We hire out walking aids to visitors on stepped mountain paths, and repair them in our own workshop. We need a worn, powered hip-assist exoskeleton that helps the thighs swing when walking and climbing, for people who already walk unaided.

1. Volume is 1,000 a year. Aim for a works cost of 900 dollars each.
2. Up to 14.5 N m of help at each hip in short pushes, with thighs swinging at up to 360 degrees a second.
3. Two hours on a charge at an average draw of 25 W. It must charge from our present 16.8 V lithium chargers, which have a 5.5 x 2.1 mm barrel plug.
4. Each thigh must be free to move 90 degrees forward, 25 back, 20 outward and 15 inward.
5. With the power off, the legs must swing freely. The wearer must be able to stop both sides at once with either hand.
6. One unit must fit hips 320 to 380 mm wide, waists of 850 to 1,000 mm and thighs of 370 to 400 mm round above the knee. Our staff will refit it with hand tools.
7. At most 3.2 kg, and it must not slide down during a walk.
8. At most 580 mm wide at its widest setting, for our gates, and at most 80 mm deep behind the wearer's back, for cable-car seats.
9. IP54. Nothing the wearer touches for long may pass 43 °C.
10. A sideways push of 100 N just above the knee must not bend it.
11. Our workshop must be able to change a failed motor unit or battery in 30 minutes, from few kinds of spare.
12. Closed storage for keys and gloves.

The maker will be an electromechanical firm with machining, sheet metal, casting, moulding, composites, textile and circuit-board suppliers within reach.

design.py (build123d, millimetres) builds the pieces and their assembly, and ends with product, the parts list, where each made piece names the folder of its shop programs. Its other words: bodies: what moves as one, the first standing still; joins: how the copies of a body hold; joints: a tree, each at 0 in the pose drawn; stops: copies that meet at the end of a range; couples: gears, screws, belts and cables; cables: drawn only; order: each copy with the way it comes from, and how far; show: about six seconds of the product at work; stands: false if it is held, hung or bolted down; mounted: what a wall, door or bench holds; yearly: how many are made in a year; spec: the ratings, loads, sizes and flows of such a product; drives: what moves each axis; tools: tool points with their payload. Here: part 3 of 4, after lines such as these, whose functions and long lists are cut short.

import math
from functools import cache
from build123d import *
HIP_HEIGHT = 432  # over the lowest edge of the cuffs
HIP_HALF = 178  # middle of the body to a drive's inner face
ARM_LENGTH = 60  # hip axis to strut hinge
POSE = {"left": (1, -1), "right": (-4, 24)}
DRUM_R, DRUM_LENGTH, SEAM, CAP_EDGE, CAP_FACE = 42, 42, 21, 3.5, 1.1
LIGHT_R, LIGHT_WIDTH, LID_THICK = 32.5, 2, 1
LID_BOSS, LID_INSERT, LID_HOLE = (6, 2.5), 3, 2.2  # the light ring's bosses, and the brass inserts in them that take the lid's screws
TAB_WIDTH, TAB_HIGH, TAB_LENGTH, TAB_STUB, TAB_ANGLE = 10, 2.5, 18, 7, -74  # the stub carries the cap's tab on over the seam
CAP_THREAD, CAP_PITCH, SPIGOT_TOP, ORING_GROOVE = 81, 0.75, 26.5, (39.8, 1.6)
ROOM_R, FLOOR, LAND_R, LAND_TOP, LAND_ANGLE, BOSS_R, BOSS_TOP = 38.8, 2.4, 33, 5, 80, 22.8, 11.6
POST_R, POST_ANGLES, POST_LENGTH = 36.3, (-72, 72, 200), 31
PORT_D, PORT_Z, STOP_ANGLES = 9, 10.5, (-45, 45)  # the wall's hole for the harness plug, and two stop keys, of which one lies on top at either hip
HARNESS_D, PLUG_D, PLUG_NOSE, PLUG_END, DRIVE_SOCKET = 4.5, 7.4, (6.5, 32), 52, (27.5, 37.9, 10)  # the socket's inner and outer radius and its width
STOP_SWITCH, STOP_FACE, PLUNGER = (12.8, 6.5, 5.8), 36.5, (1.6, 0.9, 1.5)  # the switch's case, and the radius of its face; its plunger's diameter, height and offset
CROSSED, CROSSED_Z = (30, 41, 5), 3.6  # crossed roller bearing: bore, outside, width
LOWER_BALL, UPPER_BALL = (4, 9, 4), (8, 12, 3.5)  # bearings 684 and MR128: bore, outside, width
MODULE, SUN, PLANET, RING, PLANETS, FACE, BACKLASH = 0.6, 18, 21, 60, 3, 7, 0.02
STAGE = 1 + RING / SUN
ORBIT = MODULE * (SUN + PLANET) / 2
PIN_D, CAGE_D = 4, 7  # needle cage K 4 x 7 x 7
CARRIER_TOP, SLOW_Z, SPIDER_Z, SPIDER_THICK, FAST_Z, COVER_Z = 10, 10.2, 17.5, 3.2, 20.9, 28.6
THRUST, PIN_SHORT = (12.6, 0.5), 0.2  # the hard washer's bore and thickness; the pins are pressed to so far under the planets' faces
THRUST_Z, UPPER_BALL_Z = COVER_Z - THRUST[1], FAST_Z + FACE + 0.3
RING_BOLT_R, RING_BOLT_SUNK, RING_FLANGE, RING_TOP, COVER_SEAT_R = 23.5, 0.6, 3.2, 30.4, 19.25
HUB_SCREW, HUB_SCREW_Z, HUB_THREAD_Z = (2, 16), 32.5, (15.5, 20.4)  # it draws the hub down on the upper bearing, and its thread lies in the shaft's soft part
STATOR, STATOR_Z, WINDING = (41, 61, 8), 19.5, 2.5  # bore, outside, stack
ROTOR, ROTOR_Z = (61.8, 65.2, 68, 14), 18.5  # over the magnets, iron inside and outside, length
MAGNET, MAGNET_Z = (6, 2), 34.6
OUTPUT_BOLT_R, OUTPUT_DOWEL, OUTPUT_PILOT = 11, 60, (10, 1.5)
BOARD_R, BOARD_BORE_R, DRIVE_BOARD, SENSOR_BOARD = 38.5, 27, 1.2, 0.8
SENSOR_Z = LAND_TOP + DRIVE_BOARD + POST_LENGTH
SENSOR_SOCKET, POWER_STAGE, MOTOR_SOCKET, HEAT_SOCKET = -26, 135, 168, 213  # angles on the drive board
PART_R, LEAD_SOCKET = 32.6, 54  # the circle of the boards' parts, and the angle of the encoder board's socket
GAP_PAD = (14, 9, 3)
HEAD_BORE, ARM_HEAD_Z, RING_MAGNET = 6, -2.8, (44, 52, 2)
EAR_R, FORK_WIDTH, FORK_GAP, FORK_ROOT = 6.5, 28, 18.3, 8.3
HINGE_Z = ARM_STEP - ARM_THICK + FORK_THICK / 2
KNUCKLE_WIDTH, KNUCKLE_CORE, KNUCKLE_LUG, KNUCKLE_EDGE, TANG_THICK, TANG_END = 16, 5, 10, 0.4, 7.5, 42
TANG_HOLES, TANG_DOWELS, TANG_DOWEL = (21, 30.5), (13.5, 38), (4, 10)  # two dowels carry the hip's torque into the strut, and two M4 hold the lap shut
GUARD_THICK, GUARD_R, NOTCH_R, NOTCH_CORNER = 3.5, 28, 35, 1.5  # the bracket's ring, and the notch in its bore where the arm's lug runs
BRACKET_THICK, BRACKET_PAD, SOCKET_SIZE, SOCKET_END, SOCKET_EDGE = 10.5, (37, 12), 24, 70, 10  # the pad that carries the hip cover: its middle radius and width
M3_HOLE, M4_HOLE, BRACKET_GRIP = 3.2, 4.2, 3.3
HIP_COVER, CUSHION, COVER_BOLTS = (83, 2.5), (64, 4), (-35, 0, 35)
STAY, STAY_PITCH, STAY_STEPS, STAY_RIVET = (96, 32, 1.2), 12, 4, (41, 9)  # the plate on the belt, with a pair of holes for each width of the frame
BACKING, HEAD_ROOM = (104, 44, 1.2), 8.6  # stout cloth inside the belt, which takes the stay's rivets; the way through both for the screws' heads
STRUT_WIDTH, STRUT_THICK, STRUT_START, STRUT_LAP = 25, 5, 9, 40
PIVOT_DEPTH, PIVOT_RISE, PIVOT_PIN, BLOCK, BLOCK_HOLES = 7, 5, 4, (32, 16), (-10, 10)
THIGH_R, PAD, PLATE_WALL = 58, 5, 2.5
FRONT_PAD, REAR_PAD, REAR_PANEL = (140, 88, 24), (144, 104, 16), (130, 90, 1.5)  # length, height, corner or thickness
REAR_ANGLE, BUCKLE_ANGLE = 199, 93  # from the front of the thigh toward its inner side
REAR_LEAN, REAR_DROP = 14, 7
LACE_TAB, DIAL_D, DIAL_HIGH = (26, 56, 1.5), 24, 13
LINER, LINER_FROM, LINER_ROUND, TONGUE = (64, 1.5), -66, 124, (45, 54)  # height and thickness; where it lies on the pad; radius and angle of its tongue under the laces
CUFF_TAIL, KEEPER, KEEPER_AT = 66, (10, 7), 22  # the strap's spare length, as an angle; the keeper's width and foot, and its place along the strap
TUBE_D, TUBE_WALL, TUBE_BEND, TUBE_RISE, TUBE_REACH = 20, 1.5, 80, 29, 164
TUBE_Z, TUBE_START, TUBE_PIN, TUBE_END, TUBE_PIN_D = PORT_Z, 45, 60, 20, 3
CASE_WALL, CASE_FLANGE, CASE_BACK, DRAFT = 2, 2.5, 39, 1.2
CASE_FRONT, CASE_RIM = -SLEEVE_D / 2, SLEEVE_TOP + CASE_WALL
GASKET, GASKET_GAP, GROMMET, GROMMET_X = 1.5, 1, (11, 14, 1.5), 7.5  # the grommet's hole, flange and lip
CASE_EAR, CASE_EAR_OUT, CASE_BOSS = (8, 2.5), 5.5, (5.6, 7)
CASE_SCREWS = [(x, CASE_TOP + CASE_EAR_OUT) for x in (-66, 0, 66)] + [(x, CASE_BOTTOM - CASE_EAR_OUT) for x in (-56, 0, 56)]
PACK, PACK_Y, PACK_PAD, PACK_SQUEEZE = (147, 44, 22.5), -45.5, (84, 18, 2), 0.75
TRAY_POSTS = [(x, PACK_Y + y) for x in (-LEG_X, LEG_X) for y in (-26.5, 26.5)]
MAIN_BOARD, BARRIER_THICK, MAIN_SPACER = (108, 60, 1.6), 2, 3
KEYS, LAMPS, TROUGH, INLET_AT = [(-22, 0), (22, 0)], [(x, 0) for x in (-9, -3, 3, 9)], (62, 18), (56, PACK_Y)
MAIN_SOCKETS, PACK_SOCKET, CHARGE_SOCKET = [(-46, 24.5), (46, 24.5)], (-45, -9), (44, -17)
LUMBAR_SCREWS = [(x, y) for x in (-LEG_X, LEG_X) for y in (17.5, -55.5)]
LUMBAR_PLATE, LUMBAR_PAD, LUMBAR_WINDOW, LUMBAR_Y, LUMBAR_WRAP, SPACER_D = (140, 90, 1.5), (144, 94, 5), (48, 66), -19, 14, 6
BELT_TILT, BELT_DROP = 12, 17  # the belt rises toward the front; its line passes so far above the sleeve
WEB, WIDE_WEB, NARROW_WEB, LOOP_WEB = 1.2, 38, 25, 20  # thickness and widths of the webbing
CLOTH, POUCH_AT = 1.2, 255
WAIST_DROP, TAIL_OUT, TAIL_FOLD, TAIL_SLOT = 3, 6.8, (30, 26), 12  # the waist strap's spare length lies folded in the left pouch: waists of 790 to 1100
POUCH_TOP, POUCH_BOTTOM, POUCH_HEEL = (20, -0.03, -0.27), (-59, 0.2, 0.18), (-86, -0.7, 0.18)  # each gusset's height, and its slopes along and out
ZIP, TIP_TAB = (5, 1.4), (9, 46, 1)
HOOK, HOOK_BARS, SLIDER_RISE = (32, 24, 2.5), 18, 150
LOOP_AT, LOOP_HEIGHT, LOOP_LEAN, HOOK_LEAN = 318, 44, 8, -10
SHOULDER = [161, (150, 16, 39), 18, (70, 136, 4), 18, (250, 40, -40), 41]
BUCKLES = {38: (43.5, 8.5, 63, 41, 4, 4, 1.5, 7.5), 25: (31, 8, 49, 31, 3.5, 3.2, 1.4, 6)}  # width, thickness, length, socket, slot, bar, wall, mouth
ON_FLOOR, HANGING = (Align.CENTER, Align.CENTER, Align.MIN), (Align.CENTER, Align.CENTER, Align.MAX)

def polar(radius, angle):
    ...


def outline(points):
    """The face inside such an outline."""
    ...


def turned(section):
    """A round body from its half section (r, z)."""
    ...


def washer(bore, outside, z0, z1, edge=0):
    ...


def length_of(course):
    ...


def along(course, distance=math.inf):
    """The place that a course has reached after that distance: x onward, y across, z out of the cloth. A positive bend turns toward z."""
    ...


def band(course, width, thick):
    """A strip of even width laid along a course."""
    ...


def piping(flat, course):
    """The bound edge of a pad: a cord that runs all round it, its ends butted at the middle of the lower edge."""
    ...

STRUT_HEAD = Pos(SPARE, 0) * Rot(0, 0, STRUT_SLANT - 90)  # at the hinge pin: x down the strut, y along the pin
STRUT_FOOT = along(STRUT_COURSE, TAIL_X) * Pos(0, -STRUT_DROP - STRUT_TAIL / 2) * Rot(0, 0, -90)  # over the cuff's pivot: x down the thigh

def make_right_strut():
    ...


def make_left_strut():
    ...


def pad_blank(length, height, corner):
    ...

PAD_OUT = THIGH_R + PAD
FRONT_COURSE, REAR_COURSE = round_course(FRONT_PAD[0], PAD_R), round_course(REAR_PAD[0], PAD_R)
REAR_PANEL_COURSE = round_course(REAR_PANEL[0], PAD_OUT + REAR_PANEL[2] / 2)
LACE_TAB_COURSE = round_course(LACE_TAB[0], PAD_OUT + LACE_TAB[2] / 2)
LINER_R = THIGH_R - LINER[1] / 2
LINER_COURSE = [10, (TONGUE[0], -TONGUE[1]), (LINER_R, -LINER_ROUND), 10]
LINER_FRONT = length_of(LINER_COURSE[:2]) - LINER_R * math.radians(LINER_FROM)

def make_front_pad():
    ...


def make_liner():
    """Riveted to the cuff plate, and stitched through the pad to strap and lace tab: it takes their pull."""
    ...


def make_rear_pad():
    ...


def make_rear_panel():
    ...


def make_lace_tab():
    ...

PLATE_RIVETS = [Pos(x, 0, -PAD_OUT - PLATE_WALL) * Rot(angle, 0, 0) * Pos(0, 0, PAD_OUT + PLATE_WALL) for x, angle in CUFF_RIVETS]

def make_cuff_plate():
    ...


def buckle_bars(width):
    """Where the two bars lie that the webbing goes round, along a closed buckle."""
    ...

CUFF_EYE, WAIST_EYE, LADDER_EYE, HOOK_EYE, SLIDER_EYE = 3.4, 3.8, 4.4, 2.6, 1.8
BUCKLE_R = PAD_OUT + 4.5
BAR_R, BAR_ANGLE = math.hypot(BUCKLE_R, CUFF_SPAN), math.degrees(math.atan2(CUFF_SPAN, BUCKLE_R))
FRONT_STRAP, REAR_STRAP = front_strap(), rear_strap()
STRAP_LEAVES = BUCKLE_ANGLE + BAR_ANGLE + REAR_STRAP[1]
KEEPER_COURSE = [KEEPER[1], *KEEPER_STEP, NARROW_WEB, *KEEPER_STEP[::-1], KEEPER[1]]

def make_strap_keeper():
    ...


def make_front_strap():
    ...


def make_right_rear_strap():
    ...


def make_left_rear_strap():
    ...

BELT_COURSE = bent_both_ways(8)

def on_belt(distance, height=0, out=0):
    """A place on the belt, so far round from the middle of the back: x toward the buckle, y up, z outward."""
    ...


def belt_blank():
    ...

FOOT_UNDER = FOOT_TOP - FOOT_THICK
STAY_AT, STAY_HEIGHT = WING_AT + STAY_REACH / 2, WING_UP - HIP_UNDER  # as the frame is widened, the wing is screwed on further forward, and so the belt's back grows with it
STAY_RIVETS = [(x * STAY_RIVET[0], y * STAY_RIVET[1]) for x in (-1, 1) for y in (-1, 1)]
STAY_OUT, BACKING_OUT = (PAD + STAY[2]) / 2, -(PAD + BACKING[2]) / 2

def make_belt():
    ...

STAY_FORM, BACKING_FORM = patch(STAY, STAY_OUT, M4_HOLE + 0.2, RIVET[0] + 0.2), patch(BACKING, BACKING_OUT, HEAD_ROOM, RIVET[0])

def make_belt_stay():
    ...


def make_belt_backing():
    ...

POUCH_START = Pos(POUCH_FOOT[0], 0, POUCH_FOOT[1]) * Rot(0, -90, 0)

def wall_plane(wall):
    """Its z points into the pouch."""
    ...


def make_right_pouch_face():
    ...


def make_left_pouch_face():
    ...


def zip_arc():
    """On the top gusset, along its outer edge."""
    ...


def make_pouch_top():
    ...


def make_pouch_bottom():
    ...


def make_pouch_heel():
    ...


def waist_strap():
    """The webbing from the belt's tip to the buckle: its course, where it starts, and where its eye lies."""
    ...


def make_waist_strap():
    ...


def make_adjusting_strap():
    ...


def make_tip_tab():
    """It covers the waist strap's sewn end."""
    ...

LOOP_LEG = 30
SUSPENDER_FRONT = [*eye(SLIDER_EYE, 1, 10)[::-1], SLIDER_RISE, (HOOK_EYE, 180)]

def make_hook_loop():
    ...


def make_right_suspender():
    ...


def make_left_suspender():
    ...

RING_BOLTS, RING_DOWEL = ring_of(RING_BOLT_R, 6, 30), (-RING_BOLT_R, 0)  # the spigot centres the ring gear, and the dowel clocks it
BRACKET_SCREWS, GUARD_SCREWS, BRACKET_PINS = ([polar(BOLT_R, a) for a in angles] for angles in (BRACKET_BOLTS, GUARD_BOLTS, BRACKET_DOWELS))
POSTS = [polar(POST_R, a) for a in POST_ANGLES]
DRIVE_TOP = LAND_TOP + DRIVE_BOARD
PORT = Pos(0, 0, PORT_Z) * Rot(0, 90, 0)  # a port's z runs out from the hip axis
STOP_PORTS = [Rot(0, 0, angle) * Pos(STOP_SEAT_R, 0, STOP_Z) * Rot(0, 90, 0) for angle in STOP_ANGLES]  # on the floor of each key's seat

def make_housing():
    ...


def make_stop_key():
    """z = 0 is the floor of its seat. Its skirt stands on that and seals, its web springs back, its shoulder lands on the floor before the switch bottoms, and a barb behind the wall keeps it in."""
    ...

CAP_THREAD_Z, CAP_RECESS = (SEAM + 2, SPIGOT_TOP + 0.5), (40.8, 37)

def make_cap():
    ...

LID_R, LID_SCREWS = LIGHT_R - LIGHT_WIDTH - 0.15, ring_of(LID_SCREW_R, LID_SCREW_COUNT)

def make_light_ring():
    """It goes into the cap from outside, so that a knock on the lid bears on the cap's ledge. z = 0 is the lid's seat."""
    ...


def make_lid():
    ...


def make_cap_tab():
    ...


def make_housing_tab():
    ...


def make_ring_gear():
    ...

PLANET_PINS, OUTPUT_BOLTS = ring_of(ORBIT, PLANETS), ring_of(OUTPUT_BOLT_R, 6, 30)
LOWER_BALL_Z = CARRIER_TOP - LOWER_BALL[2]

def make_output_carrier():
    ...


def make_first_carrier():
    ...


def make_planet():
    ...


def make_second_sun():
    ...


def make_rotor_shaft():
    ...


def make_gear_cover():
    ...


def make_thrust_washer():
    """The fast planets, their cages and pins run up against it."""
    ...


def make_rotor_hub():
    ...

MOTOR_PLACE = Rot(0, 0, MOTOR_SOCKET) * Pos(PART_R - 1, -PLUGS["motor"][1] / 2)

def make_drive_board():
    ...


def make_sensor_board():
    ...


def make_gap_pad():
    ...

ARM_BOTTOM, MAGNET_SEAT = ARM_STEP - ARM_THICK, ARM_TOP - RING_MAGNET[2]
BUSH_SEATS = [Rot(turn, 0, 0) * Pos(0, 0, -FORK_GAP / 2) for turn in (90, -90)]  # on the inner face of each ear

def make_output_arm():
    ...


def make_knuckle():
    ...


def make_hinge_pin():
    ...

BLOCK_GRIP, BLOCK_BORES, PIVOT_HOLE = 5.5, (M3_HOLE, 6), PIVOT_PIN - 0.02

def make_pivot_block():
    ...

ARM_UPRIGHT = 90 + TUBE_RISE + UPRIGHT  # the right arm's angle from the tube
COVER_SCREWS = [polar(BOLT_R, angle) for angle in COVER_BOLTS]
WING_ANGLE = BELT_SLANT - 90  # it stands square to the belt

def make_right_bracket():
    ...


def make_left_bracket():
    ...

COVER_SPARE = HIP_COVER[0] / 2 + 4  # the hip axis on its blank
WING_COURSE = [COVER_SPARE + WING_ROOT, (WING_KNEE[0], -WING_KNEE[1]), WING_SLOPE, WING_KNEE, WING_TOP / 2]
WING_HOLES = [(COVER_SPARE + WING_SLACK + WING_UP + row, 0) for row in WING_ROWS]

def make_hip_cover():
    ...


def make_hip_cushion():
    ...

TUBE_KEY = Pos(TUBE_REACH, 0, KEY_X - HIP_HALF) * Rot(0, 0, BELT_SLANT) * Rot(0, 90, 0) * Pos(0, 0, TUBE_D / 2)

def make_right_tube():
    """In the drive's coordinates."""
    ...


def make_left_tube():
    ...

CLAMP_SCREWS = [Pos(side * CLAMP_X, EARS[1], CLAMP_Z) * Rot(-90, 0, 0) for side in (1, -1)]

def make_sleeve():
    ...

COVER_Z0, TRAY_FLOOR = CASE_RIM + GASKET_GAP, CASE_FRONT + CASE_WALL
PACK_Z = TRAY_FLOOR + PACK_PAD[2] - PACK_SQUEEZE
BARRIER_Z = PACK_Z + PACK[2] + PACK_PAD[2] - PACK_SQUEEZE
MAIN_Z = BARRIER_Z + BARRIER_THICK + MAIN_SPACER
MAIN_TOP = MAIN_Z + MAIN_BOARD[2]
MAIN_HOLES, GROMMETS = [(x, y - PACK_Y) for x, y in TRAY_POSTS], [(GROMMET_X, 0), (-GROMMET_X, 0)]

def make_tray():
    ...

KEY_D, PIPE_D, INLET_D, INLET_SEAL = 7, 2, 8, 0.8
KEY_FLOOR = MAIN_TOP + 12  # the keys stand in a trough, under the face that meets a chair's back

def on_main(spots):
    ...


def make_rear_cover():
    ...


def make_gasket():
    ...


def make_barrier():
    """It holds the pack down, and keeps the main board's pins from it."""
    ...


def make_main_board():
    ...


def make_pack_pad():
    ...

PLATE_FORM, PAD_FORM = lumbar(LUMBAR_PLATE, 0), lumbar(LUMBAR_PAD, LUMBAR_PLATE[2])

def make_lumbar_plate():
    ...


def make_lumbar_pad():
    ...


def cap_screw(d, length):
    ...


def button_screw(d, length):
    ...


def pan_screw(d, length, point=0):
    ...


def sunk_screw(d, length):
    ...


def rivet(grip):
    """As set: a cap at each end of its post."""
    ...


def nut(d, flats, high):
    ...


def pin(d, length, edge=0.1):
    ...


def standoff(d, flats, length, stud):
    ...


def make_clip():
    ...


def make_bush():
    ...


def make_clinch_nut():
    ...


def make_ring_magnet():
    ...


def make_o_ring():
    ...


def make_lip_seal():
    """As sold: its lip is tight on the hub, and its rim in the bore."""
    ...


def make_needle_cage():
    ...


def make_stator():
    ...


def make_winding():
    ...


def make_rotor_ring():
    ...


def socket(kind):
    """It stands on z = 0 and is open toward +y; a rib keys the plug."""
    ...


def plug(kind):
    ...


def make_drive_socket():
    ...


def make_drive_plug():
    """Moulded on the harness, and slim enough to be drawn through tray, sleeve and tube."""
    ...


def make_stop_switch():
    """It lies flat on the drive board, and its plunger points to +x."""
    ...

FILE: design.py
def make_pack():
    """Four 21700 cells, two by two, and their protection board, between fibre sheets in shrink sleeve."""
    with BuildPart() as pack:
        with BuildSketch(Plane.YZ):
            with Locations((0, PACK[2] / 2)):
                SlotOverall(*PACK[1:])
        extrude(amount=PACK[0] / 2, both=True)
    return pack.part


def make_key():
    with BuildPart() as key:
        Box(8, 8, 8, align=ON_FLOOR)
        Box(3, 2, 10, align=ON_FLOOR)
        add(turned([(0, 9), (KEY_D / 2, 9), (KEY_D / 2, 15.5, -1), (0, 15.5)]))
    return key.part


def make_key_boot():
    bore = KEY_D / 2 + 0.4
    return turned([(0, 3.5), (bore, 3.5, -0.8), (bore, 0), (7, 0), (7, 0.8, 0.3), (bore + 0.7, 0.8), (bore + 0.7, 4.2, -1.4), (0, 4.2)])


def make_light_pipe():
    return turned([(0, -10), (PIPE_D / 2, -10, 0.2), (PIPE_D / 2, 0), (1.4, 0), (1.4, 0.6, -0.4), (0, 0.6)])


def make_inlet():
    return turned([(0, -13), (3.25, -13), (3.25, -8), (INLET_D / 2, -8), (INLET_D / 2, 0), (5, 0), (5, 2, 0.4), (2.85, 2), (2.85, -7), (1, -7), (1, 0.5), (0, 0.5)])


def make_inlet_cap():
    """It lies on the inlet's face, and its stem is tight in the inlet's mouth. A strap ties it to its ring, which is the seal under the inlet's flange."""
    ring_z, top = -2 - INLET_SEAL, 1.2
    cap = turned([(0, 0), (1.5, 0), (1.5, -3), (3.05, -3, 0.5), (3.05, 0), (6, 0), (6, top, -0.8), (0, top)])
    ring, bow = washer(INLET_D, 12, ring_z - 0.08, -2 + 0.08), (INLET_SEAL - ring_z) / 2 - INLET_SEAL / 2
    strap = Pos(0, -5.5, ring_z + INLET_SEAL / 2) * Rot(0, 0, -90) * band([8, (bow, 180), 8], 4, INLET_SEAL)
    with BuildPart() as piece:
        add([cap, ring, strap])
    return piece.part


def make_grommet():
    """Slit, to go on the finished harness, and tight on it."""
    bore, hole, outside, lip = HARNESS_D / 2 - 0.2, GROMMET[0] / 2, GROMMET[1] / 2, GROMMET[2]
    return turned([(bore, -CASE_WALL - lip), (outside, -CASE_WALL - lip, -0.6), (outside, -CASE_WALL), (hole, -CASE_WALL), (hole, 0), (outside, 0), (outside, lip, -0.6), (bore, lip)])


def buckle_socket(strap):
    """Closed, the buckle's back lies on z = 0 and its joint at x = 0."""
    wide, high, _, length, slot, bar, wall, mouth = BUCKLES[strap]
    deep = length - 1.6 * bar - slot
    with BuildPart() as piece:
        with BuildSketch():
            with Locations((-length / 2, 0)):
                RectangleRounded(length, wide, 0.1 * wide)
            with Locations(*[(-mouth - 0.45 * (deep - mouth), side * wide * 0.62) for side in (-1, 1)]):  # bays where fingers reach the prongs
                Ellipse(0.42 * (deep - mouth), 0.27 * wide, mode=Mode.SUBTRACT)
        extrude(amount=high)
        with BuildSketch(Plane.XZ):
            Polygon((0, 0), (0, high), (-deep * 0.7, high), (-length, 0.7 * high), (-length, 0.3 * high), (-deep * 0.7, 0), align=None)
        extrude(amount=wide, both=True, mode=Mode.INTERSECT)
        with Locations((-deep / 2, 0, high / 2)):
            Box(deep, 0.84 * wide, high - 2 * wall, mode=Mode.SUBTRACT)
        with Locations((-mouth - 0.43 * (deep - mouth), 0, high / 2)):
            Box(0.86 * (deep - mouth), wide + 1, high - 2 * wall, mode=Mode.SUBTRACT)
        with Locations((-length + bar + slot / 2, 0)):
            Box(slot, strap + 1, 3 * high, mode=Mode.SUBTRACT)
    return piece.part


def buckle_plug(strap):
    wide, high, whole, length, slot, bar, wall, mouth = BUCKLES[strap]
    tip, base, arm, thick = length - 1.6 * bar - slot - 1, whole - length, 0.42 * wide - 0.2, 0.09 * wide
    with BuildPart() as piece:
        with BuildSketch(Plane.XY.offset(wall + 0.2)):
            for side in (-1, 1):  # prongs, each with a shoulder behind the socket's mouth
                with BuildLine():
                    Polyline((1, side * (arm - thick)), (1, side * arm), (-mouth - 0.2, side * arm), (-mouth - 0.2, side * wide / 2))
                    Spline((-mouth - 0.2, side * wide / 2), (-0.5 * (mouth + tip), side * 0.47 * wide), (-tip, side * 0.24 * wide))
                    Polyline((-tip, side * 0.24 * wide), (-tip, side * 0.17 * wide), (-0.5 * (mouth + tip), side * (arm - thick)), (1, side * (arm - thick)))
                make_face()
            with Locations((1 - tip * 0.42, 0)):
                Rectangle(tip * 0.84, 0.12 * wide)
        extrude(amount=high - 2 * wall - 0.4)
        with BuildSketch(Plane.XZ):
            Polygon((0.1, 0), (0.1, high), (0.2 * base, high), (base, 0.7 * high), (base, 0.3 * high), (0.2 * base, 0), align=None)
        extrude(amount=wide / 2, both=True)
        fillet(piece.edges().group_by(Axis.X)[-1].filter_by(Axis.Z), 0.1 * wide)
        with Locations(*[(base - bar - slot / 2 - k * (bar + slot), 0) for k in (0, 1)]):
            Box(slot, strap + 1, 3 * high, mode=Mode.SUBTRACT)
    return piece.part

def make_hook():
    """The suspender goes round the bar at x = 0; the open slot takes the belt's loop."""
    wide, length, thick = HOOK
    with BuildPart() as hook:
        with BuildSketch():
            add(outline([(1.4, -wide / 2, -2.5), (1.4, wide / 2, -2.5), (-8, wide / 2, -6), (-HOOK_BARS - 1.4, wide / 2 - 2.5, -3.5), (-HOOK_BARS - 1.4, 2.5 - wide / 2, -3.5), (-8, -wide / 2, -6)]))
            with Locations((-3.9, 0)):
                RectangleRounded(5, NARROW_WEB + 1.5, 1, mode=Mode.SUBTRACT)
            with Locations((4.4 - HOOK_BARS, 0)):
                RectangleRounded(6, LOOP_WEB + 2, 1.5, mode=Mode.SUBTRACT)
            with Locations((6.1 - HOOK_BARS, wide / 2 - 3)):
                Rectangle(2.6, 10, mode=Mode.SUBTRACT)
        extrude(amount=thick / 2, both=True)
    return hook.part


def make_slider():
    """Its middle bar lies on the y axis; the two outer bars stand in front of the webbing."""
    front = 2 * HOOK_EYE - SLIDER_EYE + WEB / 2 + 0.05
    with BuildPart() as slider:
        with BuildSketch(Plane.XY.offset(-1.6)):
            RectangleRounded(20, NARROW_WEB + 7, 3)
        extrude(amount=front + 2.2 + 1.6)
        fillet(slider.edges().group_by(Axis.Z)[-1], 0.9)
        with Locations((0, 0, front)):
            Box(30, NARROW_WEB + 1, 10, align=HANGING, mode=Mode.SUBTRACT)
        Box(13, NARROW_WEB + 1, 20, mode=Mode.SUBTRACT)
        with Locations(Rot(90, 0, 0)):
            Cylinder(SLIDER_EYE - WEB / 2 - 0.05, NARROW_WEB + 3)
    return slider.part


def seated(body, radius):
    """Hollowed underneath, to lie on a round whose axis is along y."""
    with BuildPart() as piece:
        add(body)
        with Locations(Pos(0, 0, -radius) * Rot(90, 0, 0)):
            Cylinder(radius, 60, mode=Mode.SUBTRACT)
    return piece.part


LACE_Z = 2


def make_dial_base():
    return seated(turned([(0, -2), (DIAL_D / 2, -2), (DIAL_D / 2, 1, 0.4), (DIAL_D / 2 - 3, 1), (DIAL_D / 2 - 3, 5), (0, 5)]), PAD_OUT + REAR_PANEL[2])


def make_dial_knob():
    body = turned([(0, 5), (DIAL_D / 2, 5, 0.5), (DIAL_D / 2, DIAL_HIGH, -2), (DIAL_D / 2 - 4, DIAL_HIGH), (DIAL_D / 2 - 4.5, DIAL_HIGH - 0.6), (0, DIAL_HIGH - 0.2)])
    with BuildPart() as knob:
        add(body)
        with PolarLocations(DIAL_D / 2 + 0.4, 20):  # flutes for the fingers
            Cylinder(1, 2 * DIAL_HIGH, mode=Mode.SUBTRACT)
    return knob.part


def make_lace_guide():
    """The lace goes round its stem, under the roof."""
    with BuildPart() as guide:
        for z, length, wide, high in ((-1, 12, 16, 2), (1, 6, 9, 2), (3, 11, 15, 1.4)):
            with BuildSketch(Plane.XY.offset(z)):
                RectangleRounded(length, wide, 2.9)
            extrude(amount=high)
    return seated(guide.part, PAD_OUT + REAR_PANEL[2])


def zip_line():
    """The zip's arc on the pouch's top: the plane at its middle, its radius and half its angle."""
    arc = zip_arc()
    return Plane(arc @ 0.5, (arc @ 0.5 - arc.arc_center).normalized(), -wall_plane(POUCH_TOP).z_dir).location, arc.radius, math.degrees(arc.length / arc.radius) / 2


def make_zip():
    """Its chain, and the slider with the pull laid flat at one end."""
    _, radius, half = zip_line()
    place = lambda angle: Pos(-radius, 0) * Rot(0, 0, angle) * Pos(radius, 0)
    with BuildPart() as chain:
        with BuildSketch(Plane(place(-half) * Rot(90, 0, 0))):
            add(outline([(-ZIP[0] / 2, 0), (ZIP[0] / 2, 0), (ZIP[0] / 2, ZIP[1], -0.6), (0.3, ZIP[1]), (0, ZIP[1] - 0.4), (-0.3, ZIP[1]), (-ZIP[0] / 2, ZIP[1], -0.6)]))
        revolve(axis=Axis((-radius, 0, 0), (0, 0, 1)), revolution_arc=2 * half)
        with BuildSketch(Plane(place(1.5 - half))):
            RectangleRounded(7.5, 10, 2.5)
        extrude(amount=ZIP[1] + 1)
        with BuildSketch(Plane(place(2.5 - half)).offset(ZIP[1] + 1)):
            SlotOverall(16, 4.5, rotation=90)
        extrude(amount=1)
    return chain.part


# ---------------------------------------------------------------- where the pieces lie
# Every place is worked out for the right side; the left side's is its mirror image.
SIDES = ("right", "left")
DRIVE = Plane((-HIP_HALF, 0, HIP_HEIGHT), (0, *polar(1, TUBE_RISE)), (-1, 0, 0)).location
CASE = Pos(0, *polar(TUBE_REACH, TUBE_RISE)) * Pos(0, 0, HIP_HEIGHT) * Rot(-BELT_TILT, 0, 0) * Plane((0, 0, 0), (-1, 0, 0), (0, 1, 0)).location
BELT = CASE * Pos(0, BELT_DROP, FOOT_UNDER - PAD / 2) * on_belt(0).inverse()
MAIN = CASE * Pos(0, PACK_Y, MAIN_TOP)
COVER = DRIVE * Rot(0, 0, WING_ANGLE) * Pos(-COVER_SPARE, 0, -BRACKET_THICK - HIP_COVER[1] / 2)
OVER = Rot(180, 0, 0)


def on_side(side, place):
    """On the left this suits a piece that is symmetric about its XZ plane, or mirrored in it."""
    plane, flip = Plane(place), lambda v: Vector(-v.X, v.Y, v.Z)
    return place if side == "right" else Plane(flip(plane.origin), flip(plane.x_dir), flip(plane.z_dir)).location


def both(frame, *offsets):
    """The right side's copies, then the left side's."""
    return [on_side(side, (frame(side) if callable(frame) else frame) * offset) for side in SIDES for offset in offsets or [Location()]]


def at(z, spots=((0, 0),), turn=Location()):
    return [Pos(x, y, z) * turn for x, y in spots]


def output_angle(side):
    return ARM_UPRIGHT + POSE[side][0]


def output(side):
    return DRIVE * Rot(0, 0, output_angle(side))


def spider(side):
    return DRIVE * Rot(0, 0, output_angle(side) * STAGE)


def rotor(side):
    return DRIVE * Rot(0, 0, output_angle(side) * STAGE**2)


def planets(side):
    """The slow stage's three, then the fast stage's, each turned into mesh with the ring."""
    rounds = [(output_angle(side) * ratio + 360 * k / PLANETS, z) for ratio, z in ((1, SLOW_Z), (STAGE, FAST_Z)) for k in range(PLANETS)]
    return [on_side(side, DRIVE * Pos(*polar(ORBIT, angle), z) * Rot(0, 0, angle * (1 - RING / PLANET))) for angle, z in rounds]


def fork(side):
    return output(side) * Pos(ARM_LENGTH, 0, HINGE_Z)


def knuckle(side):
    return fork(side) * Rot(0, -POSE[side][1], 0)


def strut(side):
    return knuckle(side) * STRUT_HEAD.inverse()


def pivot(side):
    return strut(side) * STRUT_FOOT * Pos(0, 0, -STRUT_THICK / 2 - PIVOT_DEPTH)


def thigh(side):
    """In the middle of the cuff: y up the thigh, z to its front, x to its inner side."""
    return pivot(side) * Pos(0, 0, -PIVOT_RISE - PLATE_WALL - PAD_OUT) * Rot(0, 0, 90)


def leaned(angle):
    return Rot(0, angle, 0) * Rot(0, 0, -REAR_LEAN / 2) * Rot(0, -angle, 0)


def clasp(side):
    return thigh(side) * leaned(BUCKLE_ANGLE - BAR_ANGLE)


def behind(side):
    """The rear pad leans, as the thigh tapers."""
    return clasp(side) * leaned(STRAP_LEAVES)


def round_thigh(angle, radius, height=0):
    return Rot(0, angle, 0) * Pos(0, height, radius)


def wrapped(course, angle, height=0):
    return round_thigh(angle, course[0][0], height) * along(course, length_of(course) / 2).inverse()


TAB_AT, DIAL_AT, GUIDE_AT = -55, (246, 19), (249, -26)  # round the thigh, and up it
TAB_GUIDES = (TAB_AT, (13, -13))
GUIDE_R = PAD_OUT + REAR_PANEL[2]
LOOP = BELT * on_belt(LOOP_AT, LOOP_HEIGHT, 0.2 - PAD / 2 - WEB / 2) * Rot(0, 0, 90 + LOOP_LEAN)
FRONT_HOOK = LOOP * Pos(0, 0, -HOOK_EYE) * Rot(0, HOOK_LEAN, 0) * Pos(HOOK_BARS, 0)
SUSPENDER = FRONT_HOOK * Pos(0, 0, HOOK_EYE) * OVER * along(SUSPENDER_FRONT).inverse()
SLIDER = FRONT_HOOK * Pos(SLIDER_RISE, 0, SLIDER_EYE - HOOK_EYE)
REAR_HOOK = SUSPENDER * along(SUSPENDER_FRONT + SHOULDER) * Pos(0, 0, HOOK_EYE) * Rot(0, 180, 0)
REAR_EYE = Plane((BELT * on_belt(0)).inverse() * REAR_HOOK * Pos(-HOOK_BARS, 0))
REAR_LOOP = BELT * on_belt(REAR_EYE.origin.X, REAR_EYE.origin.Y, 0.2 - PAD / 2 - WEB / 2) * Rot(0, 0, math.degrees(math.atan2(REAR_EYE.x_dir.Y, REAR_EYE.x_dir.X)))
POUCH = BELT * on_belt(POUCH_AT)
POUCH_FACE = POUCH * POUCH_START * Pos(-5, 0)
WAIST_BUCKLE = BELT * on_belt(0, -WAIST_DROP, waist_strap()[2]) * Rot(0, 180, 0) * Pos(-sum(buckle_bars(WIDE_WEB)) / 2, 0, -BUCKLES[WIDE_WEB][1] / 2)
CUFF_BUCKLE = round_thigh(BUCKLE_ANGLE, BUCKLE_R) * Pos(-sum(buckle_bars(NARROW_WEB)) / 2, 0, -BUCKLES[NARROW_WEB][1] / 2)
ZIP_PLACE = zip_line()[0]
ACROSS = Rot(90, 0, 0)  # turns a round piece's z along the hinge pins
REAR_STRAP_PLACE = round_thigh(STRAP_LEAVES, GUIDE_R + WEB / 2) * Rot(0, 0, 180) * along(REAR_STRAP[0][:2]).inverse()
KEEPER_PLACE = REAR_STRAP_PLACE * along(REAR_STRAP[0], KEEPER_AT) * Rot(0, 0, 90) * Pos(-along(KEEPER_COURSE).position.X / 2, 0, -0.1)
LID = DRIVE * Rot(0, 0, TUBE_RISE - 90) * Pos(0, 0, DRUM_LENGTH - CAP_FACE)  # two of its screws lie plumb
WING_PLACES = [along(WING_COURSE, x) * Pos(0, y, HIP_COVER[1] / 2) for x, y in WING_HOLES]
SWITCH_PLACES = [Rot(0, 0, angle) * Pos(STOP_FACE - STOP_SWITCH[1] / 2, -PLUNGER[2], DRIVE_TOP) for angle in STOP_ANGLES]
LOWER_SOCKET = Rot(0, 0, SENSOR_SOCKET) * Pos(PART_R + 1, 0, DRIVE_TOP)
UPPER_SOCKET = Rot(0, 0, LEAD_SOCKET) * Pos(PART_R + 1, 0, SENSOR_Z) * OVER
MOTOR_PLUG, HEAT_PLUG = Pos(0, 0, DRIVE_TOP) * MOTOR_PLACE, Rot(0, 0, HEAT_SOCKET) * Pos(PART_R + 2, 0, DRIVE_TOP)
HARNESS_SOCKETS = [MAIN * Pos(*p) for p in MAIN_SOCKETS]
PACK_PLACE, CHARGE_PLACE = MAIN * Pos(*PACK_SOCKET) * Rot(0, 0, 90), MAIN * Pos(*CHARGE_SOCKET) * Rot(0, 0, -90)


def drives(*offsets):
    """One drive serves both sides, so what is fixed in it is not mirrored."""
    return [on_side(side, DRIVE) * offset for side in SIDES for offset in offsets or [Location()]]


def gussets(wall):
    """The left one is the right one turned over."""
    right, left = both(POUCH * wall_plane(wall).location)
    return [right, left * Pos(0, 0, CLOTH) * OVER]


def on_back(form, sizes, depth):
    """The place of a lumbar piece."""
    return CASE * Pos(0, LUMBAR_Y, FOOT_UNDER - PAD - depth - sizes[2] / 2) * along(form[1], length_of(form[1]) / 2).inverse()


def on_flank(form, out):
    """The place of the stay or its backing."""
    return BELT * on_belt(STAY_AT, STAY_HEIGHT, out) * along(form[1], length_of(form[1]) / 2).inverse()


def in_case(z, spots, turn=Location()):
    return [CASE * place for place in at(z, spots, turn)]


def copies(piece, places):
    return [place * piece for place in places]


if __name__ == "__main__":
    assembly = Compound(children=[
        *copies(make_housing(), drives()),  # Drive housing
        *copies(make_cap(), drives()),  # Cap
        *copies(make_light_ring(), both(LID)),  # Light ring
        *copies(washer(2, LID_INSERT, -LID_BOSS[1], 0), both(LID, *at(0, LID_SCREWS))),  # Lid insert
        *copies(make_lid(), both(LID)),  # Lid
        *copies(pan_screw(2, 3), both(LID, *at(LID_THICK, LID_SCREWS))),  # Lid screw
        *copies(make_cap_tab(), both(DRIVE * Rot(0, 0, TAB_ANGLE), *at(SEAM + 0.3))),  # Cap tab
        *copies(make_housing_tab(), both(DRIVE * Rot(0, 0, TAB_ANGLE), *at(SEAM - 0.3 - TAB_STUB))),  # Housing tab
        *copies(make_o_ring(), drives(*at(SEAM + ORING_GROOVE[1] / 2))),  # Cap O-ring
        *copies(make_lip_seal(), drives(*at(0.3))),  # Output seal
        *copies(washer(PLUG_D - 0.2, PORT_D + 0.3, ROOM_R + 0.1, DRUM_R - 0.1, 0.3), drives(PORT)),  # Harness seal
        *copies(make_drive_socket(), drives(PORT)),  # Drive socket
        *copies(make_drive_plug(), drives(PORT)),  # Drive plug
        *copies(make_stop_switch(), drives(*SWITCH_PLACES)),  # Stop switch
        *copies(make_stop_key(), drives(*STOP_PORTS)),  # Stop key
        *copies(washer(36.6, CROSSED[1], 0, CROSSED[2], 0.2), drives(*at(CROSSED_Z))),  # Output bearing outer ring
        *copies(washer(CROSSED[0], 34.4, 0, CROSSED[2], 0.2), both(output, *at(CROSSED_Z))),  # Output bearing inner ring
        *copies(make_ring_gear(), drives()),  # Ring gear
        *copies(sunk_screw(3, 14), drives(*at(RING_BOLT_SUNK, RING_BOLTS, OVER))),  # Ring gear screw
        *copies(pin(3, 8), drives(*at(BOSS_TOP + RING_FLANGE - 8, [RING_DOWEL]))),  # Ring gear dowel
        *copies(make_output_carrier(), both(output)),  # Output carrier
        *copies(pin(PIN_D, 12), both(output, *at(SLOW_Z + FACE - PIN_SHORT - 12, PLANET_PINS))),  # Slow planet pin
        *copies(make_first_carrier(), both(spider)),  # First carrier
        *copies(pin(PIN_D, 10), both(spider, *at(FAST_Z + FACE - PIN_SHORT - 10, PLANET_PINS))),  # Fast planet pin
        *copies(make_needle_cage(), both(output, *at(SLOW_Z + 0.1, PLANET_PINS)) + both(spider, *at(FAST_Z + 0.1, PLANET_PINS))),  # Needle cage
        *copies(make_planet(), planets("right") + planets("left")),  # Planet
        *copies(make_second_sun(), both(spider)),  # Second sun
        *copies(make_rotor_shaft(), both(rotor)),  # Rotor shaft
        *copies(washer(5.9, LOWER_BALL[1], 0, LOWER_BALL[2], 0.3), drives(*at(LOWER_BALL_Z))),  # Rotor bearing outer ring
        *copies(washer(LOWER_BALL[0], 5.6, 0, LOWER_BALL[2]), drives(*at(LOWER_BALL_Z))),  # Rotor bearing inner ring
        *copies(washer(10.8, UPPER_BALL[1], 0, UPPER_BALL[2], 0.15), drives(*at(UPPER_BALL_Z))),  # Hub bearing outer ring
        *copies(washer(UPPER_BALL[0], 9.2, 0, UPPER_BALL[2]), drives(*at(UPPER_BALL_Z))),  # Hub bearing inner ring
        *copies(make_thrust_washer(), drives(*at(THRUST_Z))),  # Thrust washer
        *copies(make_gear_cover(), drives()),  # Gear cover
        *copies(make_stator(), drives(*at(STATOR_Z))),  # Stator
        *copies(make_winding(), drives(*at(STATOR_Z))),  # Winding
        *copies(make_rotor_ring(), both(rotor, *at(ROTOR_Z))),  # Rotor ring
        *copies(make_rotor_hub(), both(rotor)),  # Rotor hub
        *copies(cap_screw(*HUB_SCREW), both(rotor, *at(HUB_SCREW_Z))),  # Hub screw
        *copies(pin(*MAGNET), drives(*at(MAGNET_Z))),  # Encoder magnet
        *copies(make_gap_pad(), drives(Rot(0, 0, POWER_STAGE) * Pos(PART_R, 0, (FLOOR + LAND_TOP - GAP_PAD[2]) / 2))),  # Gap pad
        *copies(make_drive_board(), drives(*at(LAND_TOP))),  # Drive board
        *copies(standoff(2, 3, POST_LENGTH, 5), drives(*[Rot(0, 0, a) * Pos(POST_R, 0, DRIVE_TOP) for a in POST_ANGLES])),  # Standoff
        *copies(make_sensor_board(), drives(*at(SENSOR_Z))),  # Encoder board
        *copies(pan_screw(2, 4), drives(*at(SENSOR_Z + SENSOR_BOARD, POSTS))),  # Encoder board screw
        *copies(socket("sensor"), drives(LOWER_SOCKET, UPPER_SOCKET)),  # Encoder socket
        *copies(plug("sensor"), drives(LOWER_SOCKET, UPPER_SOCKET)),  # Encoder plug
        *copies(socket("motor"), drives(MOTOR_PLUG)),  # Motor socket
        *copies(plug("motor"), drives(MOTOR_PLUG)),  # Motor plug
        *copies(socket("heat"), drives(HEAT_PLUG)),  # Thermistor socket
        *copies(plug("heat"), drives(HEAT_PLUG)),  # Thermistor plug
        *copies(make_output_arm(), both(output)),  # Output arm
        *copies(make_ring_magnet(), both(output, *at(MAGNET_SEAT))),  # Ring magnet
        *copies(cap_screw(3, 10), both(output, *at(ARM_HEAD_Z, OUTPUT_BOLTS, OVER))),  # Arm screw
        *copies(pin(3, 10), [on_side(side, output(side)) * Pos(*polar(OUTPUT_BOLT_R, OUTPUT_DOWEL), -0.4) for side in SIDES]),  # Arm dowel
        *copies(make_bush(), both(fork, *BUSH_SEATS)),  # Hinge bush
        *copies(make_knuckle(), both(knuckle)),  # Knuckle
        *copies(make_hinge_pin(), both(knuckle, ACROSS)),  # Hinge pin
        *copies(make_clip(), both(knuckle, ACROSS * Pos(0, 0, -FORK_WIDTH / 2 - 0.82))),  # Hinge clip
        both(strut)[0] * make_right_strut(),  # Right strut-1
        both(strut)[1] * make_left_strut(),  # Left strut-1
        *copies(sunk_screw(4, 12), both(knuckle, *at(-STRUT_THICK / 2 - TANG_THICK, [(x, 0) for x in TANG_HOLES], OVER))),  # Strut screw
        *copies(pin(*TANG_DOWEL), both(knuckle, *at(STRUT_THICK / 2 - 0.3 - TANG_DOWEL[1], [(x, 0) for x in TANG_DOWELS]))),  # Strut dowel
        *copies(make_pivot_block(), both(pivot)),  # Pivot block
        *copies(cap_screw(3, 10), both(pivot, *at(PIVOT_DEPTH - BLOCK_GRIP, [(x, 0) for x in BLOCK_HOLES], OVER))),  # Block screw
        *copies(pin(PIVOT_PIN, 24), both(pivot, ACROSS * Pos(0, 0, -12))),  # Pivot pin
        *copies(make_cuff_plate(), both(pivot, *at(-PIVOT_RISE))),  # Cuff plate
        *copies(make_front_pad(), both(thigh, wrapped(FRONT_COURSE, 0))),  # Front pad
        *copies(piping(pad_blank(*FRONT_PAD), FRONT_COURSE), both(thigh, wrapped(FRONT_COURSE, 0))),  # Front pad binding
        *copies(make_liner(), both(thigh, round_thigh(0, LINER_R) * along(LINER_COURSE, LINER_FRONT).inverse())),  # Cuff liner
        *copies(rivet(PLATE_WALL + PAD + LINER[1] - 0.4), both(pivot, *[Pos(0, 0, -PIVOT_RISE) * place for place in PLATE_RIVETS])),  # Cuff rivet
        *copies(make_lace_tab(), both(thigh, wrapped(LACE_TAB_COURSE, TAB_AT))),  # Lace tab
        *copies(make_front_strap(), both(thigh, round_thigh(BUCKLE_ANGLE - BAR_ANGLE - FRONT_STRAP[1], FRONT_STRAP[0][0][0]))),  # Front strap
        *copies(buckle_socket(NARROW_WEB), both(clasp, CUFF_BUCKLE)),  # Cuff buckle socket
        *copies(buckle_plug(NARROW_WEB), both(clasp, CUFF_BUCKLE)),  # Cuff buckle plug
        both(clasp, REAR_STRAP_PLACE)[0] * make_right_rear_strap(),  # Right rear strap-1
        both(clasp, REAR_STRAP_PLACE)[1] * make_left_rear_strap(),  # Left rear strap-1
        *copies(make_strap_keeper(), both(clasp, KEEPER_PLACE)),  # Strap keeper
        *copies(make_rear_pad(), both(behind, wrapped(REAR_COURSE, REAR_ANGLE, -REAR_DROP))),  # Rear pad
        *copies(piping(pad_blank(*REAR_PAD), REAR_COURSE), both(behind, wrapped(REAR_COURSE, REAR_ANGLE, -REAR_DROP))),  # Rear pad binding
        *copies(make_rear_panel(), both(behind, wrapped(REAR_PANEL_COURSE, REAR_ANGLE, -REAR_DROP))),  # Rear panel
        *copies(make_dial_base(), both(behind, round_thigh(DIAL_AT[0], GUIDE_R, DIAL_AT[1]))),  # Lace dial base
        *copies(make_dial_knob(), both(behind, round_thigh(DIAL_AT[0], GUIDE_R, DIAL_AT[1]))),  # Lace dial knob
        *copies(make_lace_guide(), both(behind, round_thigh(GUIDE_AT[0], GUIDE_R, GUIDE_AT[1])) + both(thigh, *[round_thigh(TAB_GUIDES[0], GUIDE_R, y) for y in TAB_GUIDES[1]])),  # Lace guide
        drives()[0] * make_right_bracket(),  # Right hip bracket-1
        drives()[1] * make_left_bracket(),  # Left hip bracket-1
        *copies(pin(3, 8), drives(*at(-GUARD_THICK + 0.1, BRACKET_PINS))),  # Bracket dowel
        *copies(cap_screw(3, 8), drives(*at(-BRACKET_GRIP, BRACKET_SCREWS, OVER))),  # Bracket screw
        *copies(sunk_screw(3, 8), drives(*at(-GUARD_THICK, GUARD_SCREWS, OVER))),  # Guard screw
        *copies(make_hip_cover(), both(COVER)),  # Hip cover
        *copies(make_hip_cushion(), drives(*at(-BRACKET_THICK - HIP_COVER[1] - CUSHION[1]))),  # Hip cushion
        *copies(button_screw(4, 10), both(DRIVE, *at(-BRACKET_THICK - HIP_COVER[1], COVER_SCREWS, OVER))),  # Hip cover screw
        *copies(make_clinch_nut(), both(COVER, *WING_PLACES)),  # Wing clinch nut
        *copies(button_screw(4, 6), both(COVER, *[place * Pos(0, 0, -HIP_COVER[1] - STAY[2] - 0.03) * OVER for place in WING_PLACES])),  # Wing screw
        *copies(make_belt_stay(), both(on_flank(STAY_FORM, STAY_OUT))),  # Belt stay
        *copies(make_belt_backing(), both(on_flank(BACKING_FORM, BACKING_OUT))),  # Belt backing
        *copies(rivet(STAY[2] + PAD + BACKING[2] - 0.4), both(BELT, *[on_belt(STAY_AT + x, STAY_HEIGHT + y, PAD / 2 + STAY[2]) for x, y in STAY_RIVETS])),  # Belt rivet
        drives()[0] * make_right_tube(),  # Right waist tube-1
        drives()[1] * make_left_tube(),  # Left waist tube-1
        *copies(washer(1.8, TUBE_PIN_D + 0.08, 0, 5, 0.3), drives(Pos(TUBE_PIN, 0, TUBE_Z - SOCKET_SIZE / 2))),  # Tube pin
        *copies(cap_screw(2.5, 4), both(DRIVE * TUBE_KEY)),  # Tube key
        CASE * make_sleeve(),  # Sleeve-1
        *copies(cap_screw(5, 16), [CASE * place for place in CLAMP_SCREWS]),  # Clamp screw
        CASE * make_tray(),  # Rear tray-1
        *copies(make_grommet(), in_case(CASE_RIM, GROMMETS)),  # Harness grommet
        *copies(standoff(3, 5.5, BARRIER_Z - TRAY_FLOOR, 6), in_case(TRAY_FLOOR, TRAY_POSTS, Rot(0, 0, 90))),  # Tray standoff
        *copies(make_pack_pad(), [CASE * Pos(0, PACK_Y, z - PACK_SQUEEZE / 2) for z in (TRAY_FLOOR, PACK_Z + PACK[2])]),  # Pack pad
        CASE * Pos(0, PACK_Y, PACK_Z) * make_pack(),  # Battery pack-1
        CASE * Pos(0, PACK_Y, BARRIER_Z) * make_barrier(),  # Barrier-1
        *copies(washer(M3_HOLE, SPACER_D, 0, MAIN_SPACER), in_case(BARRIER_Z + BARRIER_THICK, TRAY_POSTS)),  # Board spacer
        CASE * Pos(0, PACK_Y, MAIN_Z) * make_main_board(),  # Main board-1
        *copies(button_screw(3, 12), in_case(MAIN_TOP, TRAY_POSTS)),  # Main board screw
        CASE * Pos(0, 0, CASE_RIM - (GASKET - GASKET_GAP) / 2) * make_gasket(),  # Gasket-1
        CASE * make_rear_cover(),  # Rear cover-1
        *copies(pan_screw(2.2, 8, 1.7), in_case(COVER_Z0 + CASE_EAR[1], CASE_SCREWS)),  # Cover screw

        MAIN * Pos(*KEYS[0]) * make_key(),  # Main switch-1
        MAIN * Pos(*KEYS[1]) * make_key(),  # Mode key-1
        *copies(make_light_pipe(), in_case(KEY_FLOOR, on_main(LAMPS))),  # Light pipe
        *copies(make_key_boot(), in_case(KEY_FLOOR, on_main(KEYS))),  # Key boot
        CASE * Pos(*INLET_AT, CASE_BACK + INLET_SEAL) * make_inlet(),  # Charging inlet-1
        CASE * Pos(*INLET_AT, CASE_BACK + INLET_SEAL + 2) * make_inlet_cap(),  # Inlet cap-1
        CASE * Pos(*INLET_AT, CASE_BACK - CASE_WALL - 4) * nut(INLET_D, 13, 4),  # Inlet nut-1
        *copies(socket("harness"), HARNESS_SOCKETS),  # Harness socket
        *copies(plug("harness"), HARNESS_SOCKETS),  # Harness plug
        PACK_PLACE * socket("pack"),  # Pack socket-1
        PACK_PLACE * plug("pack"),  # Pack plug-1
        CHARGE_PLACE * socket("charge"),  # Charge socket-1
        CHARGE_PLACE * plug("charge"),  # Charge plug-1
        BELT * make_belt(),  # Belt-1
        BELT * piping(belt_blank(), BELT_COURSE),  # Belt binding-1
        on_back(PLATE_FORM, LUMBAR_PLATE, 0) * make_lumbar_plate(),  # Lumbar plate-1
        on_back(PAD_FORM, LUMBAR_PAD, LUMBAR_PLATE[2]) * make_lumbar_pad(),  # Lumbar pad-1
        *copies(washer(M3_HOLE, SPACER_D, 0, PAD), in_case(FOOT_UNDER - PAD, LUMBAR_SCREWS)),  # Lumbar spacer
        *copies(button_screw(3, 10), in_case(FOOT_UNDER - PAD - LUMBAR_PLATE[2], LUMBAR_SCREWS, OVER)),  # Lumbar screw
        both(POUCH_FACE)[0] * make_right_pouch_face(),  # Right pouch face-1
        both(POUCH_FACE)[1] * make_left_pouch_face(),  # Left pouch face-1
        *copies(make_pouch_top(), gussets(POUCH_TOP)),  # Pouch top
        *copies(make_pouch_bottom(), gussets(POUCH_BOTTOM)),  # Pouch bottom
        *copies(make_pouch_heel(), gussets(POUCH_HEEL)),  # Pouch heel
        *copies(make_zip(), both(POUCH, ZIP_PLACE)),  # Zip
        both(BELT * waist_strap()[1])[0] * make_waist_strap(),  # Waist strap-1
        both(BELT * waist_strap()[1])[1] * make_adjusting_strap(),  # Adjusting strap-1
        *copies(make_tip_tab(), both(BELT * waist_strap()[1], Pos(TIP_TAB[0] / 2 + 2, 0, WEB / 2))),  # Tip tab
        WAIST_BUCKLE * buckle_socket(WIDE_WEB),  # Waist buckle socket-1
        WAIST_BUCKLE * buckle_plug(WIDE_WEB),  # Waist buckle plug-1
        *copies(make_hook_loop(), both(Location(), *[place * Pos(-LOOP_LEG, 0) for place in (LOOP, REAR_LOOP)])),  # Hook loop
        *copies(make_hook(), both(Location(), FRONT_HOOK, REAR_HOOK)),  # Suspender hook
        both(SUSPENDER)[0] * make_right_suspender(),  # Right suspender-1
        both(SUSPENDER)[1] * make_left_suspender(),  # Left suspender-1
        *copies(make_slider(), both(SLIDER)),  # Suspender slider
    ])


# ---------------------------------------------------------------- the product
def made(folder, material, finish, **more):
    return {"folder": folder, "material": material, "finish": finish, **more}


def bought(name, material, finish, grams, **more):
    return {"bought": name, "material": material, "finish": finish, "grams": grams, **more}


def thread(male, d, pitch, start, end):
    return {"male": male, "d": d, "pitch": pitch, "from": list(start), "to": list(end)}


def of(name, side, count=1, skip=0):
    """One side's copies of a piece that each side has count of."""
    return [f"{name}-{skip + SIDES.index(side) * count + k + 1}" for k in range(count)]


def one(name, side):
    return of(name, side)[0]


def handed(name, side):
    return f"{side.capitalize()} {name}-1"


def each(name, count):
    return [f"{name}-{k + 1}" for k in range(count)]


def spot(place, *offset):
    return [round(v, 3) for v in (place * Pos(*offset or (0, 0, 0))).position]


def way(place, *vector):
    return [round(v, 5) for v in ((place * Pos(*vector)).position - place.position).normalized()]


AL, AL_HARD, GEAR_STEEL = "aluminium 6061-T6", "aluminium 7075-T6", "case-hardening steel 16MnCr5"
GRAPHITE, SILVER, SKY, BLACK, CLOTH_BLACK = "#33363a anodised", "aluminium", "#9fd4ea plastic", "black plastic", "#141416 fabric"
STRUT_GREY, FRAME_BLACK = "#45494c anodised", "#1c1d1f anodised"
MOTOR = "frameless outrunner torque motor 68 x 14, bore 41, 14.4 V, 0.35 N m rated, 0.85 N m at 8 A peak, with a 10k thermistor in its winding"
OUTPUT_BEARING, HUB_BEARING, DIAL = "crossed roller bearing 30 x 41 x 5", "ball bearing MR128ZZ, 8 x 12 x 3.5", "lace dial 24 mm with ratchet, pull to release"
PLUG_NAMES = {"sensor": "keyed wire-to-board connector, 4 poles, 1.2 mm pitch", "heat": "keyed wire-to-board connector, 2 poles, 1.2 mm pitch",
              "motor": "Nano-Fit locking wire-to-board connector, 3 poles, 8 A", "harness": "Micro-Fit 3.0 locking wire-to-board connector, 2 x 3 poles, 8.5 A, with power terminals for 0.75 mm2",
              "drive": "round keyed wire-to-board connector with detent, 2 + 4 poles, 10 A", "pack": "XT30 board connector pair, 15 A", "charge": "JST PH connector pair, 2 poles, 2 A"}

pieces = {
    "Drive housing": made("drive_housing", AL, GRAPHITE, threads=[thread(True, CAP_THREAD, CAP_PITCH, (0, 0, SPIGOT_TOP - 0.7), (0, 0, CAP_THREAD_Z[0]))]),
    "Cap": made("cap", AL, SILVER, threads=[thread(False, CAP_THREAD, CAP_PITCH, (0, 0, CAP_THREAD_Z[0]), (0, 0, CAP_THREAD_Z[1]))]),
    "Light ring": made("light_ring", "PC", SKY),
    "Lid": made("lid", "aluminium 5052-H32", SILVER),
    "Cap tab": made("cap_tab", "aluminium 6063-T6", SILVER),
    "Housing tab": made("housing_tab", "aluminium 6063-T6", GRAPHITE),
    "Stop key": made("stop_key", "silicone", "#33363a rubber"),
    "Ring gear": made("ring_gear", "alloy steel 42CrMo4", "steel"),
    "Output carrier": made("output_carrier", "alloy steel 42CrMo4", "steel"),
    "First carrier": made("first_carrier", "alloy steel 42CrMo4", "steel"),
    "Planet": made("planet", GEAR_STEEL, "steel"),
    "Second sun": made("second_sun", GEAR_STEEL, "steel"),
    "Rotor shaft": made("rotor_shaft", GEAR_STEEL, "steel"),
    "Thrust washer": made("thrust_washer", "spring steel", "steel"),
    "Gear cover": made("gear_cover", AL, "aluminium"),
    "Rotor hub": made("rotor_hub", AL_HARD, "aluminium"),
    "Gap pad": made("gap_pad", "silicone", "grey rubber"),
    "Drive board": made("drive_board", "FR4", "green"),
    "Encoder board": made("encoder_board", "FR4", "green"),
    "Output arm": made("output_arm", AL_HARD, GRAPHITE),
    "Knuckle": made("knuckle", AL_HARD, GRAPHITE),
    "Hinge pin": made("hinge_pin", "stainless steel 303", "stainless steel"),
    "Right strut": made("right_strut", AL_HARD, STRUT_GREY),
    "Left strut": made("left_strut", AL_HARD, STRUT_GREY),
    "Pivot block": made("pivot_block", "aluminium 6063-T6", FRAME_BLACK),
    "Cuff plate": made("cuff_plate", "PA6", "#3c3f43 plastic"),
    "Front pad": made("front_pad", "foam", CLOTH_BLACK),  # pads and belt are foam with cloth laminated on both faces, which carries the pull
    "Rear pad": made("rear_pad", "foam", CLOTH_BLACK),
    "Cuff liner": made("cuff_liner", "fabric", CLOTH_BLACK),
    "Rear panel": made("rear_panel", "fabric", "#8d9199 fabric"),
    "Lace tab": made("lace_tab", "fabric", "#34363a fabric"),
    "Front strap": made("front_strap", "fabric", CLOTH_BLACK),
    "Right rear strap": made("right_rear_strap", "fabric", CLOTH_BLACK),
    "Left rear strap": made("left_rear_strap", "fabric", CLOTH_BLACK),
    "Strap keeper": made("strap_keeper", "fabric", CLOTH_BLACK),
    "Right hip bracket": made("right_hip_bracket", AL, FRAME_BLACK),
    "Left hip bracket": made("left_hip_bracket", AL, FRAME_BLACK),
    "Hip cover": made("hip_cover", "aluminium 5052-H32", FRAME_BLACK),
    "Hip cushion": made("hip_cushion", "foam", CLOTH_BLACK),
    "Right waist tube": made("right_waist_tube", AL, FRAME_BLACK),
    "Left waist tube": made("left_waist_tube", AL, FRAME_BLACK),
    "Sleeve": made("sleeve", AL, FRAME_BLACK),
    "Rear tray": made("rear_tray", "PC-ABS V0", BLACK),
    "Rear cover": made("rear_cover", "PC-ABS V0", BLACK),
    "Gasket": made("gasket", "foam", "black rubber"),
    "Main board": made("main_board", "FR4", "green"),
    "Pack pad": made("pack_pad", "foam", "black rubber"),
    "Barrier": made("barrier", "PC V0", BLACK),
    "Belt": made("belt", "foam", CLOTH_BLACK),
    "Belt stay": made("belt_stay", "aluminium 5052-H32", FRAME_BLACK),
    "Belt backing": made("belt_backing", "fabric", CLOTH_BLACK),
    "Lumbar plate": made("lumbar_plate", "aluminium 5052-H32", FRAME_BLACK),
    "Lumbar pad": made("lumbar_pad", "foam", CLOTH_BLACK),
    "Right pouch face": made("right_pouch_face", "fabric", CLOTH_BLACK),
    "Left pouch face": made("left_pouch_face", "fabric", CLOTH_BLACK),
    "Pouch top": made("pouch_top", "fabric", CLOTH_BLACK),
    "Pouch bottom": made("pouch_bottom", "fabric", CLOTH_BLACK),
    "Pouch heel": made("pouch_heel", "fabric", CLOTH_BLACK),
    "Waist strap": made("waist_strap", "fabric", CLOTH_BLACK),
    "Adjusting strap": made("adjusting_strap", "fabric", CLOTH_BLACK),
    "Tip tab": made("tip_tab", "fabric", "#9fd4ea fabric"),
    "Hook loop": made("hook_loop", "fabric", CLOTH_BLACK),
    "Right suspender": made("right_suspender", "fabric", CLOTH_BLACK),
    "Left suspender": made("left_suspender", "fabric", CLOTH_BLACK),
    "Cap O-ring": {"bought": "ORING 79.5x1"},
    "Output seal": bought("low-drag lip seal 32 x 38 x 3, NBR", "rubber NBR", "black rubber", 1.2),
    "Harness seal": bought("plug seal 7.2 for a 9 mm hole, 3 long, silicone", "silicone", "black rubber", 0.1),
    "Stop switch": bought("ultra-subminiature changeover microswitch 12.8 x 6.5 x 5.8, pin plunger, gold contacts, 30 V 0.1 A, right-angle PCB terminals", "PBT-GF30", BLACK, 0.5),
    "Output bearing outer ring": bought(OUTPUT_BEARING, "bearing steel 100Cr6", "steel", 12),
    "Output bearing inner ring": bought(OUTPUT_BEARING, "bearing steel 100Cr6", "steel", 9),
    "Rotor bearing outer ring": {"bought": "BEARING 684"},
    "Rotor bearing inner ring": {"bought": "BEARING 684"},
    "Hub bearing outer ring": bought(HUB_BEARING, "bearing steel 100Cr6", "steel", 0.6),
    "Hub bearing inner ring": bought(HUB_BEARING, "bearing steel 100Cr6", "steel", 0.45),
    "Hub screw": {"bought": "ISO4762 M2x16", "finish": "stainless steel"},
    "Slow planet pin": bought("hardened dowel pin 4 m6 x 12, steel, ISO 8734", "hardened steel, 60 HRC", "ground steel", 1.18),
    "Fast planet pin": bought("hardened dowel pin 4 m6 x 10, steel, ISO 8734", "hardened steel, 60 HRC", "ground steel", 0.98),
    "Arm dowel": bought("hardened dowel pin 3 m6 x 10, steel, ISO 8734", "hardened steel, 60 HRC", "ground steel", 0.55),
    "Bracket dowel": bought("hardened dowel pin 3 m6 x 8, steel, ISO 8734", "hardened steel, 60 HRC", "ground steel", 0.44),
    "Ring gear dowel": bought("hardened dowel pin 3 m6 x 8, steel, ISO 8734", "hardened steel, 60 HRC", "ground steel", 0.44),
    "Needle cage": bought("needle roller and cage assembly K 4 x 7 x 7", "bearing steel 100Cr6", "steel", 0.5),
    "Stator": bought(MOTOR, "electrical steel M270-35A", "steel", 53),
    "Winding": bought(MOTOR, "copper", "copper", 32),
    "Rotor ring": bought(MOTOR, "steel, with neodymium magnets", "steel", 50),
    "Encoder magnet": bought("encoder disc magnet 6 x 2, diametrically magnetised (across its diameter), neodymium N35SH", "neodymium", "nickel", 0.42),
    "Ring magnet": bought("ring magnet 52 x 44 x 2, magnetised across, bonded neodymium", "neodymium", "blackened steel", 7.2),
    "Standoff": bought("male-female hexagon standoff M2 x 31 + 5, 3 across flats, brass", "brass", "brass", 2,
                       threads=[thread(True, 2, 0.4, (0, 0, 0), (0, 0, -5)), thread(False, 2, 0.4, (0, 0, POST_LENGTH), (0, 0, POST_LENGTH - 5))]),
    "Ring gear screw": {"bought": "ISO10642 M3x14", "finish": "blackened steel"},
    "Encoder board screw": bought("wafer head screw M2x4, head 4 x 0.8, cross recess, steel", "steel", "zinc steel", 0.16, threads=[thread(True, 2, 0.4, (0, 0, 0), (0, 0, -4))]),
    "Lid screw": bought("wafer head screw M2x3, head 4 x 0.8, cross recess, stainless steel", "stainless steel 304", "stainless steel", 0.14, threads=[thread(True, 2, 0.4, (0, 0, 0), (0, 0, -3))]),
    "Lid insert": {"bought": "INSERT M2x2.5"},
    "Arm screw": {"bought": "ISO4762 M3x10", "finish": "blackened steel"},
    "Hinge bush": bought("flanged composite bush 6 x 8 x 4, flange 12", "mild steel strip with sintered bronze and PTFE lining", "tin-plated steel", 1.13),
    "Hinge clip": {"bought": "DIN6799 4"},
    "Strut screw": {"bought": "ISO10642 M4x12", "finish": "blackened steel"},
    "Strut dowel": {"bought": "ISO2338 4x10"},
    "Block screw": {"bought": "ISO4762 M3x10", "finish": "blackened steel"},
    "Pivot pin": {"bought": "ISO2338 4x24"},
    "Front pad binding": bought("corded binding tape 6 mm, polyester, by the metre", "fabric", CLOTH_BLACK, 3),
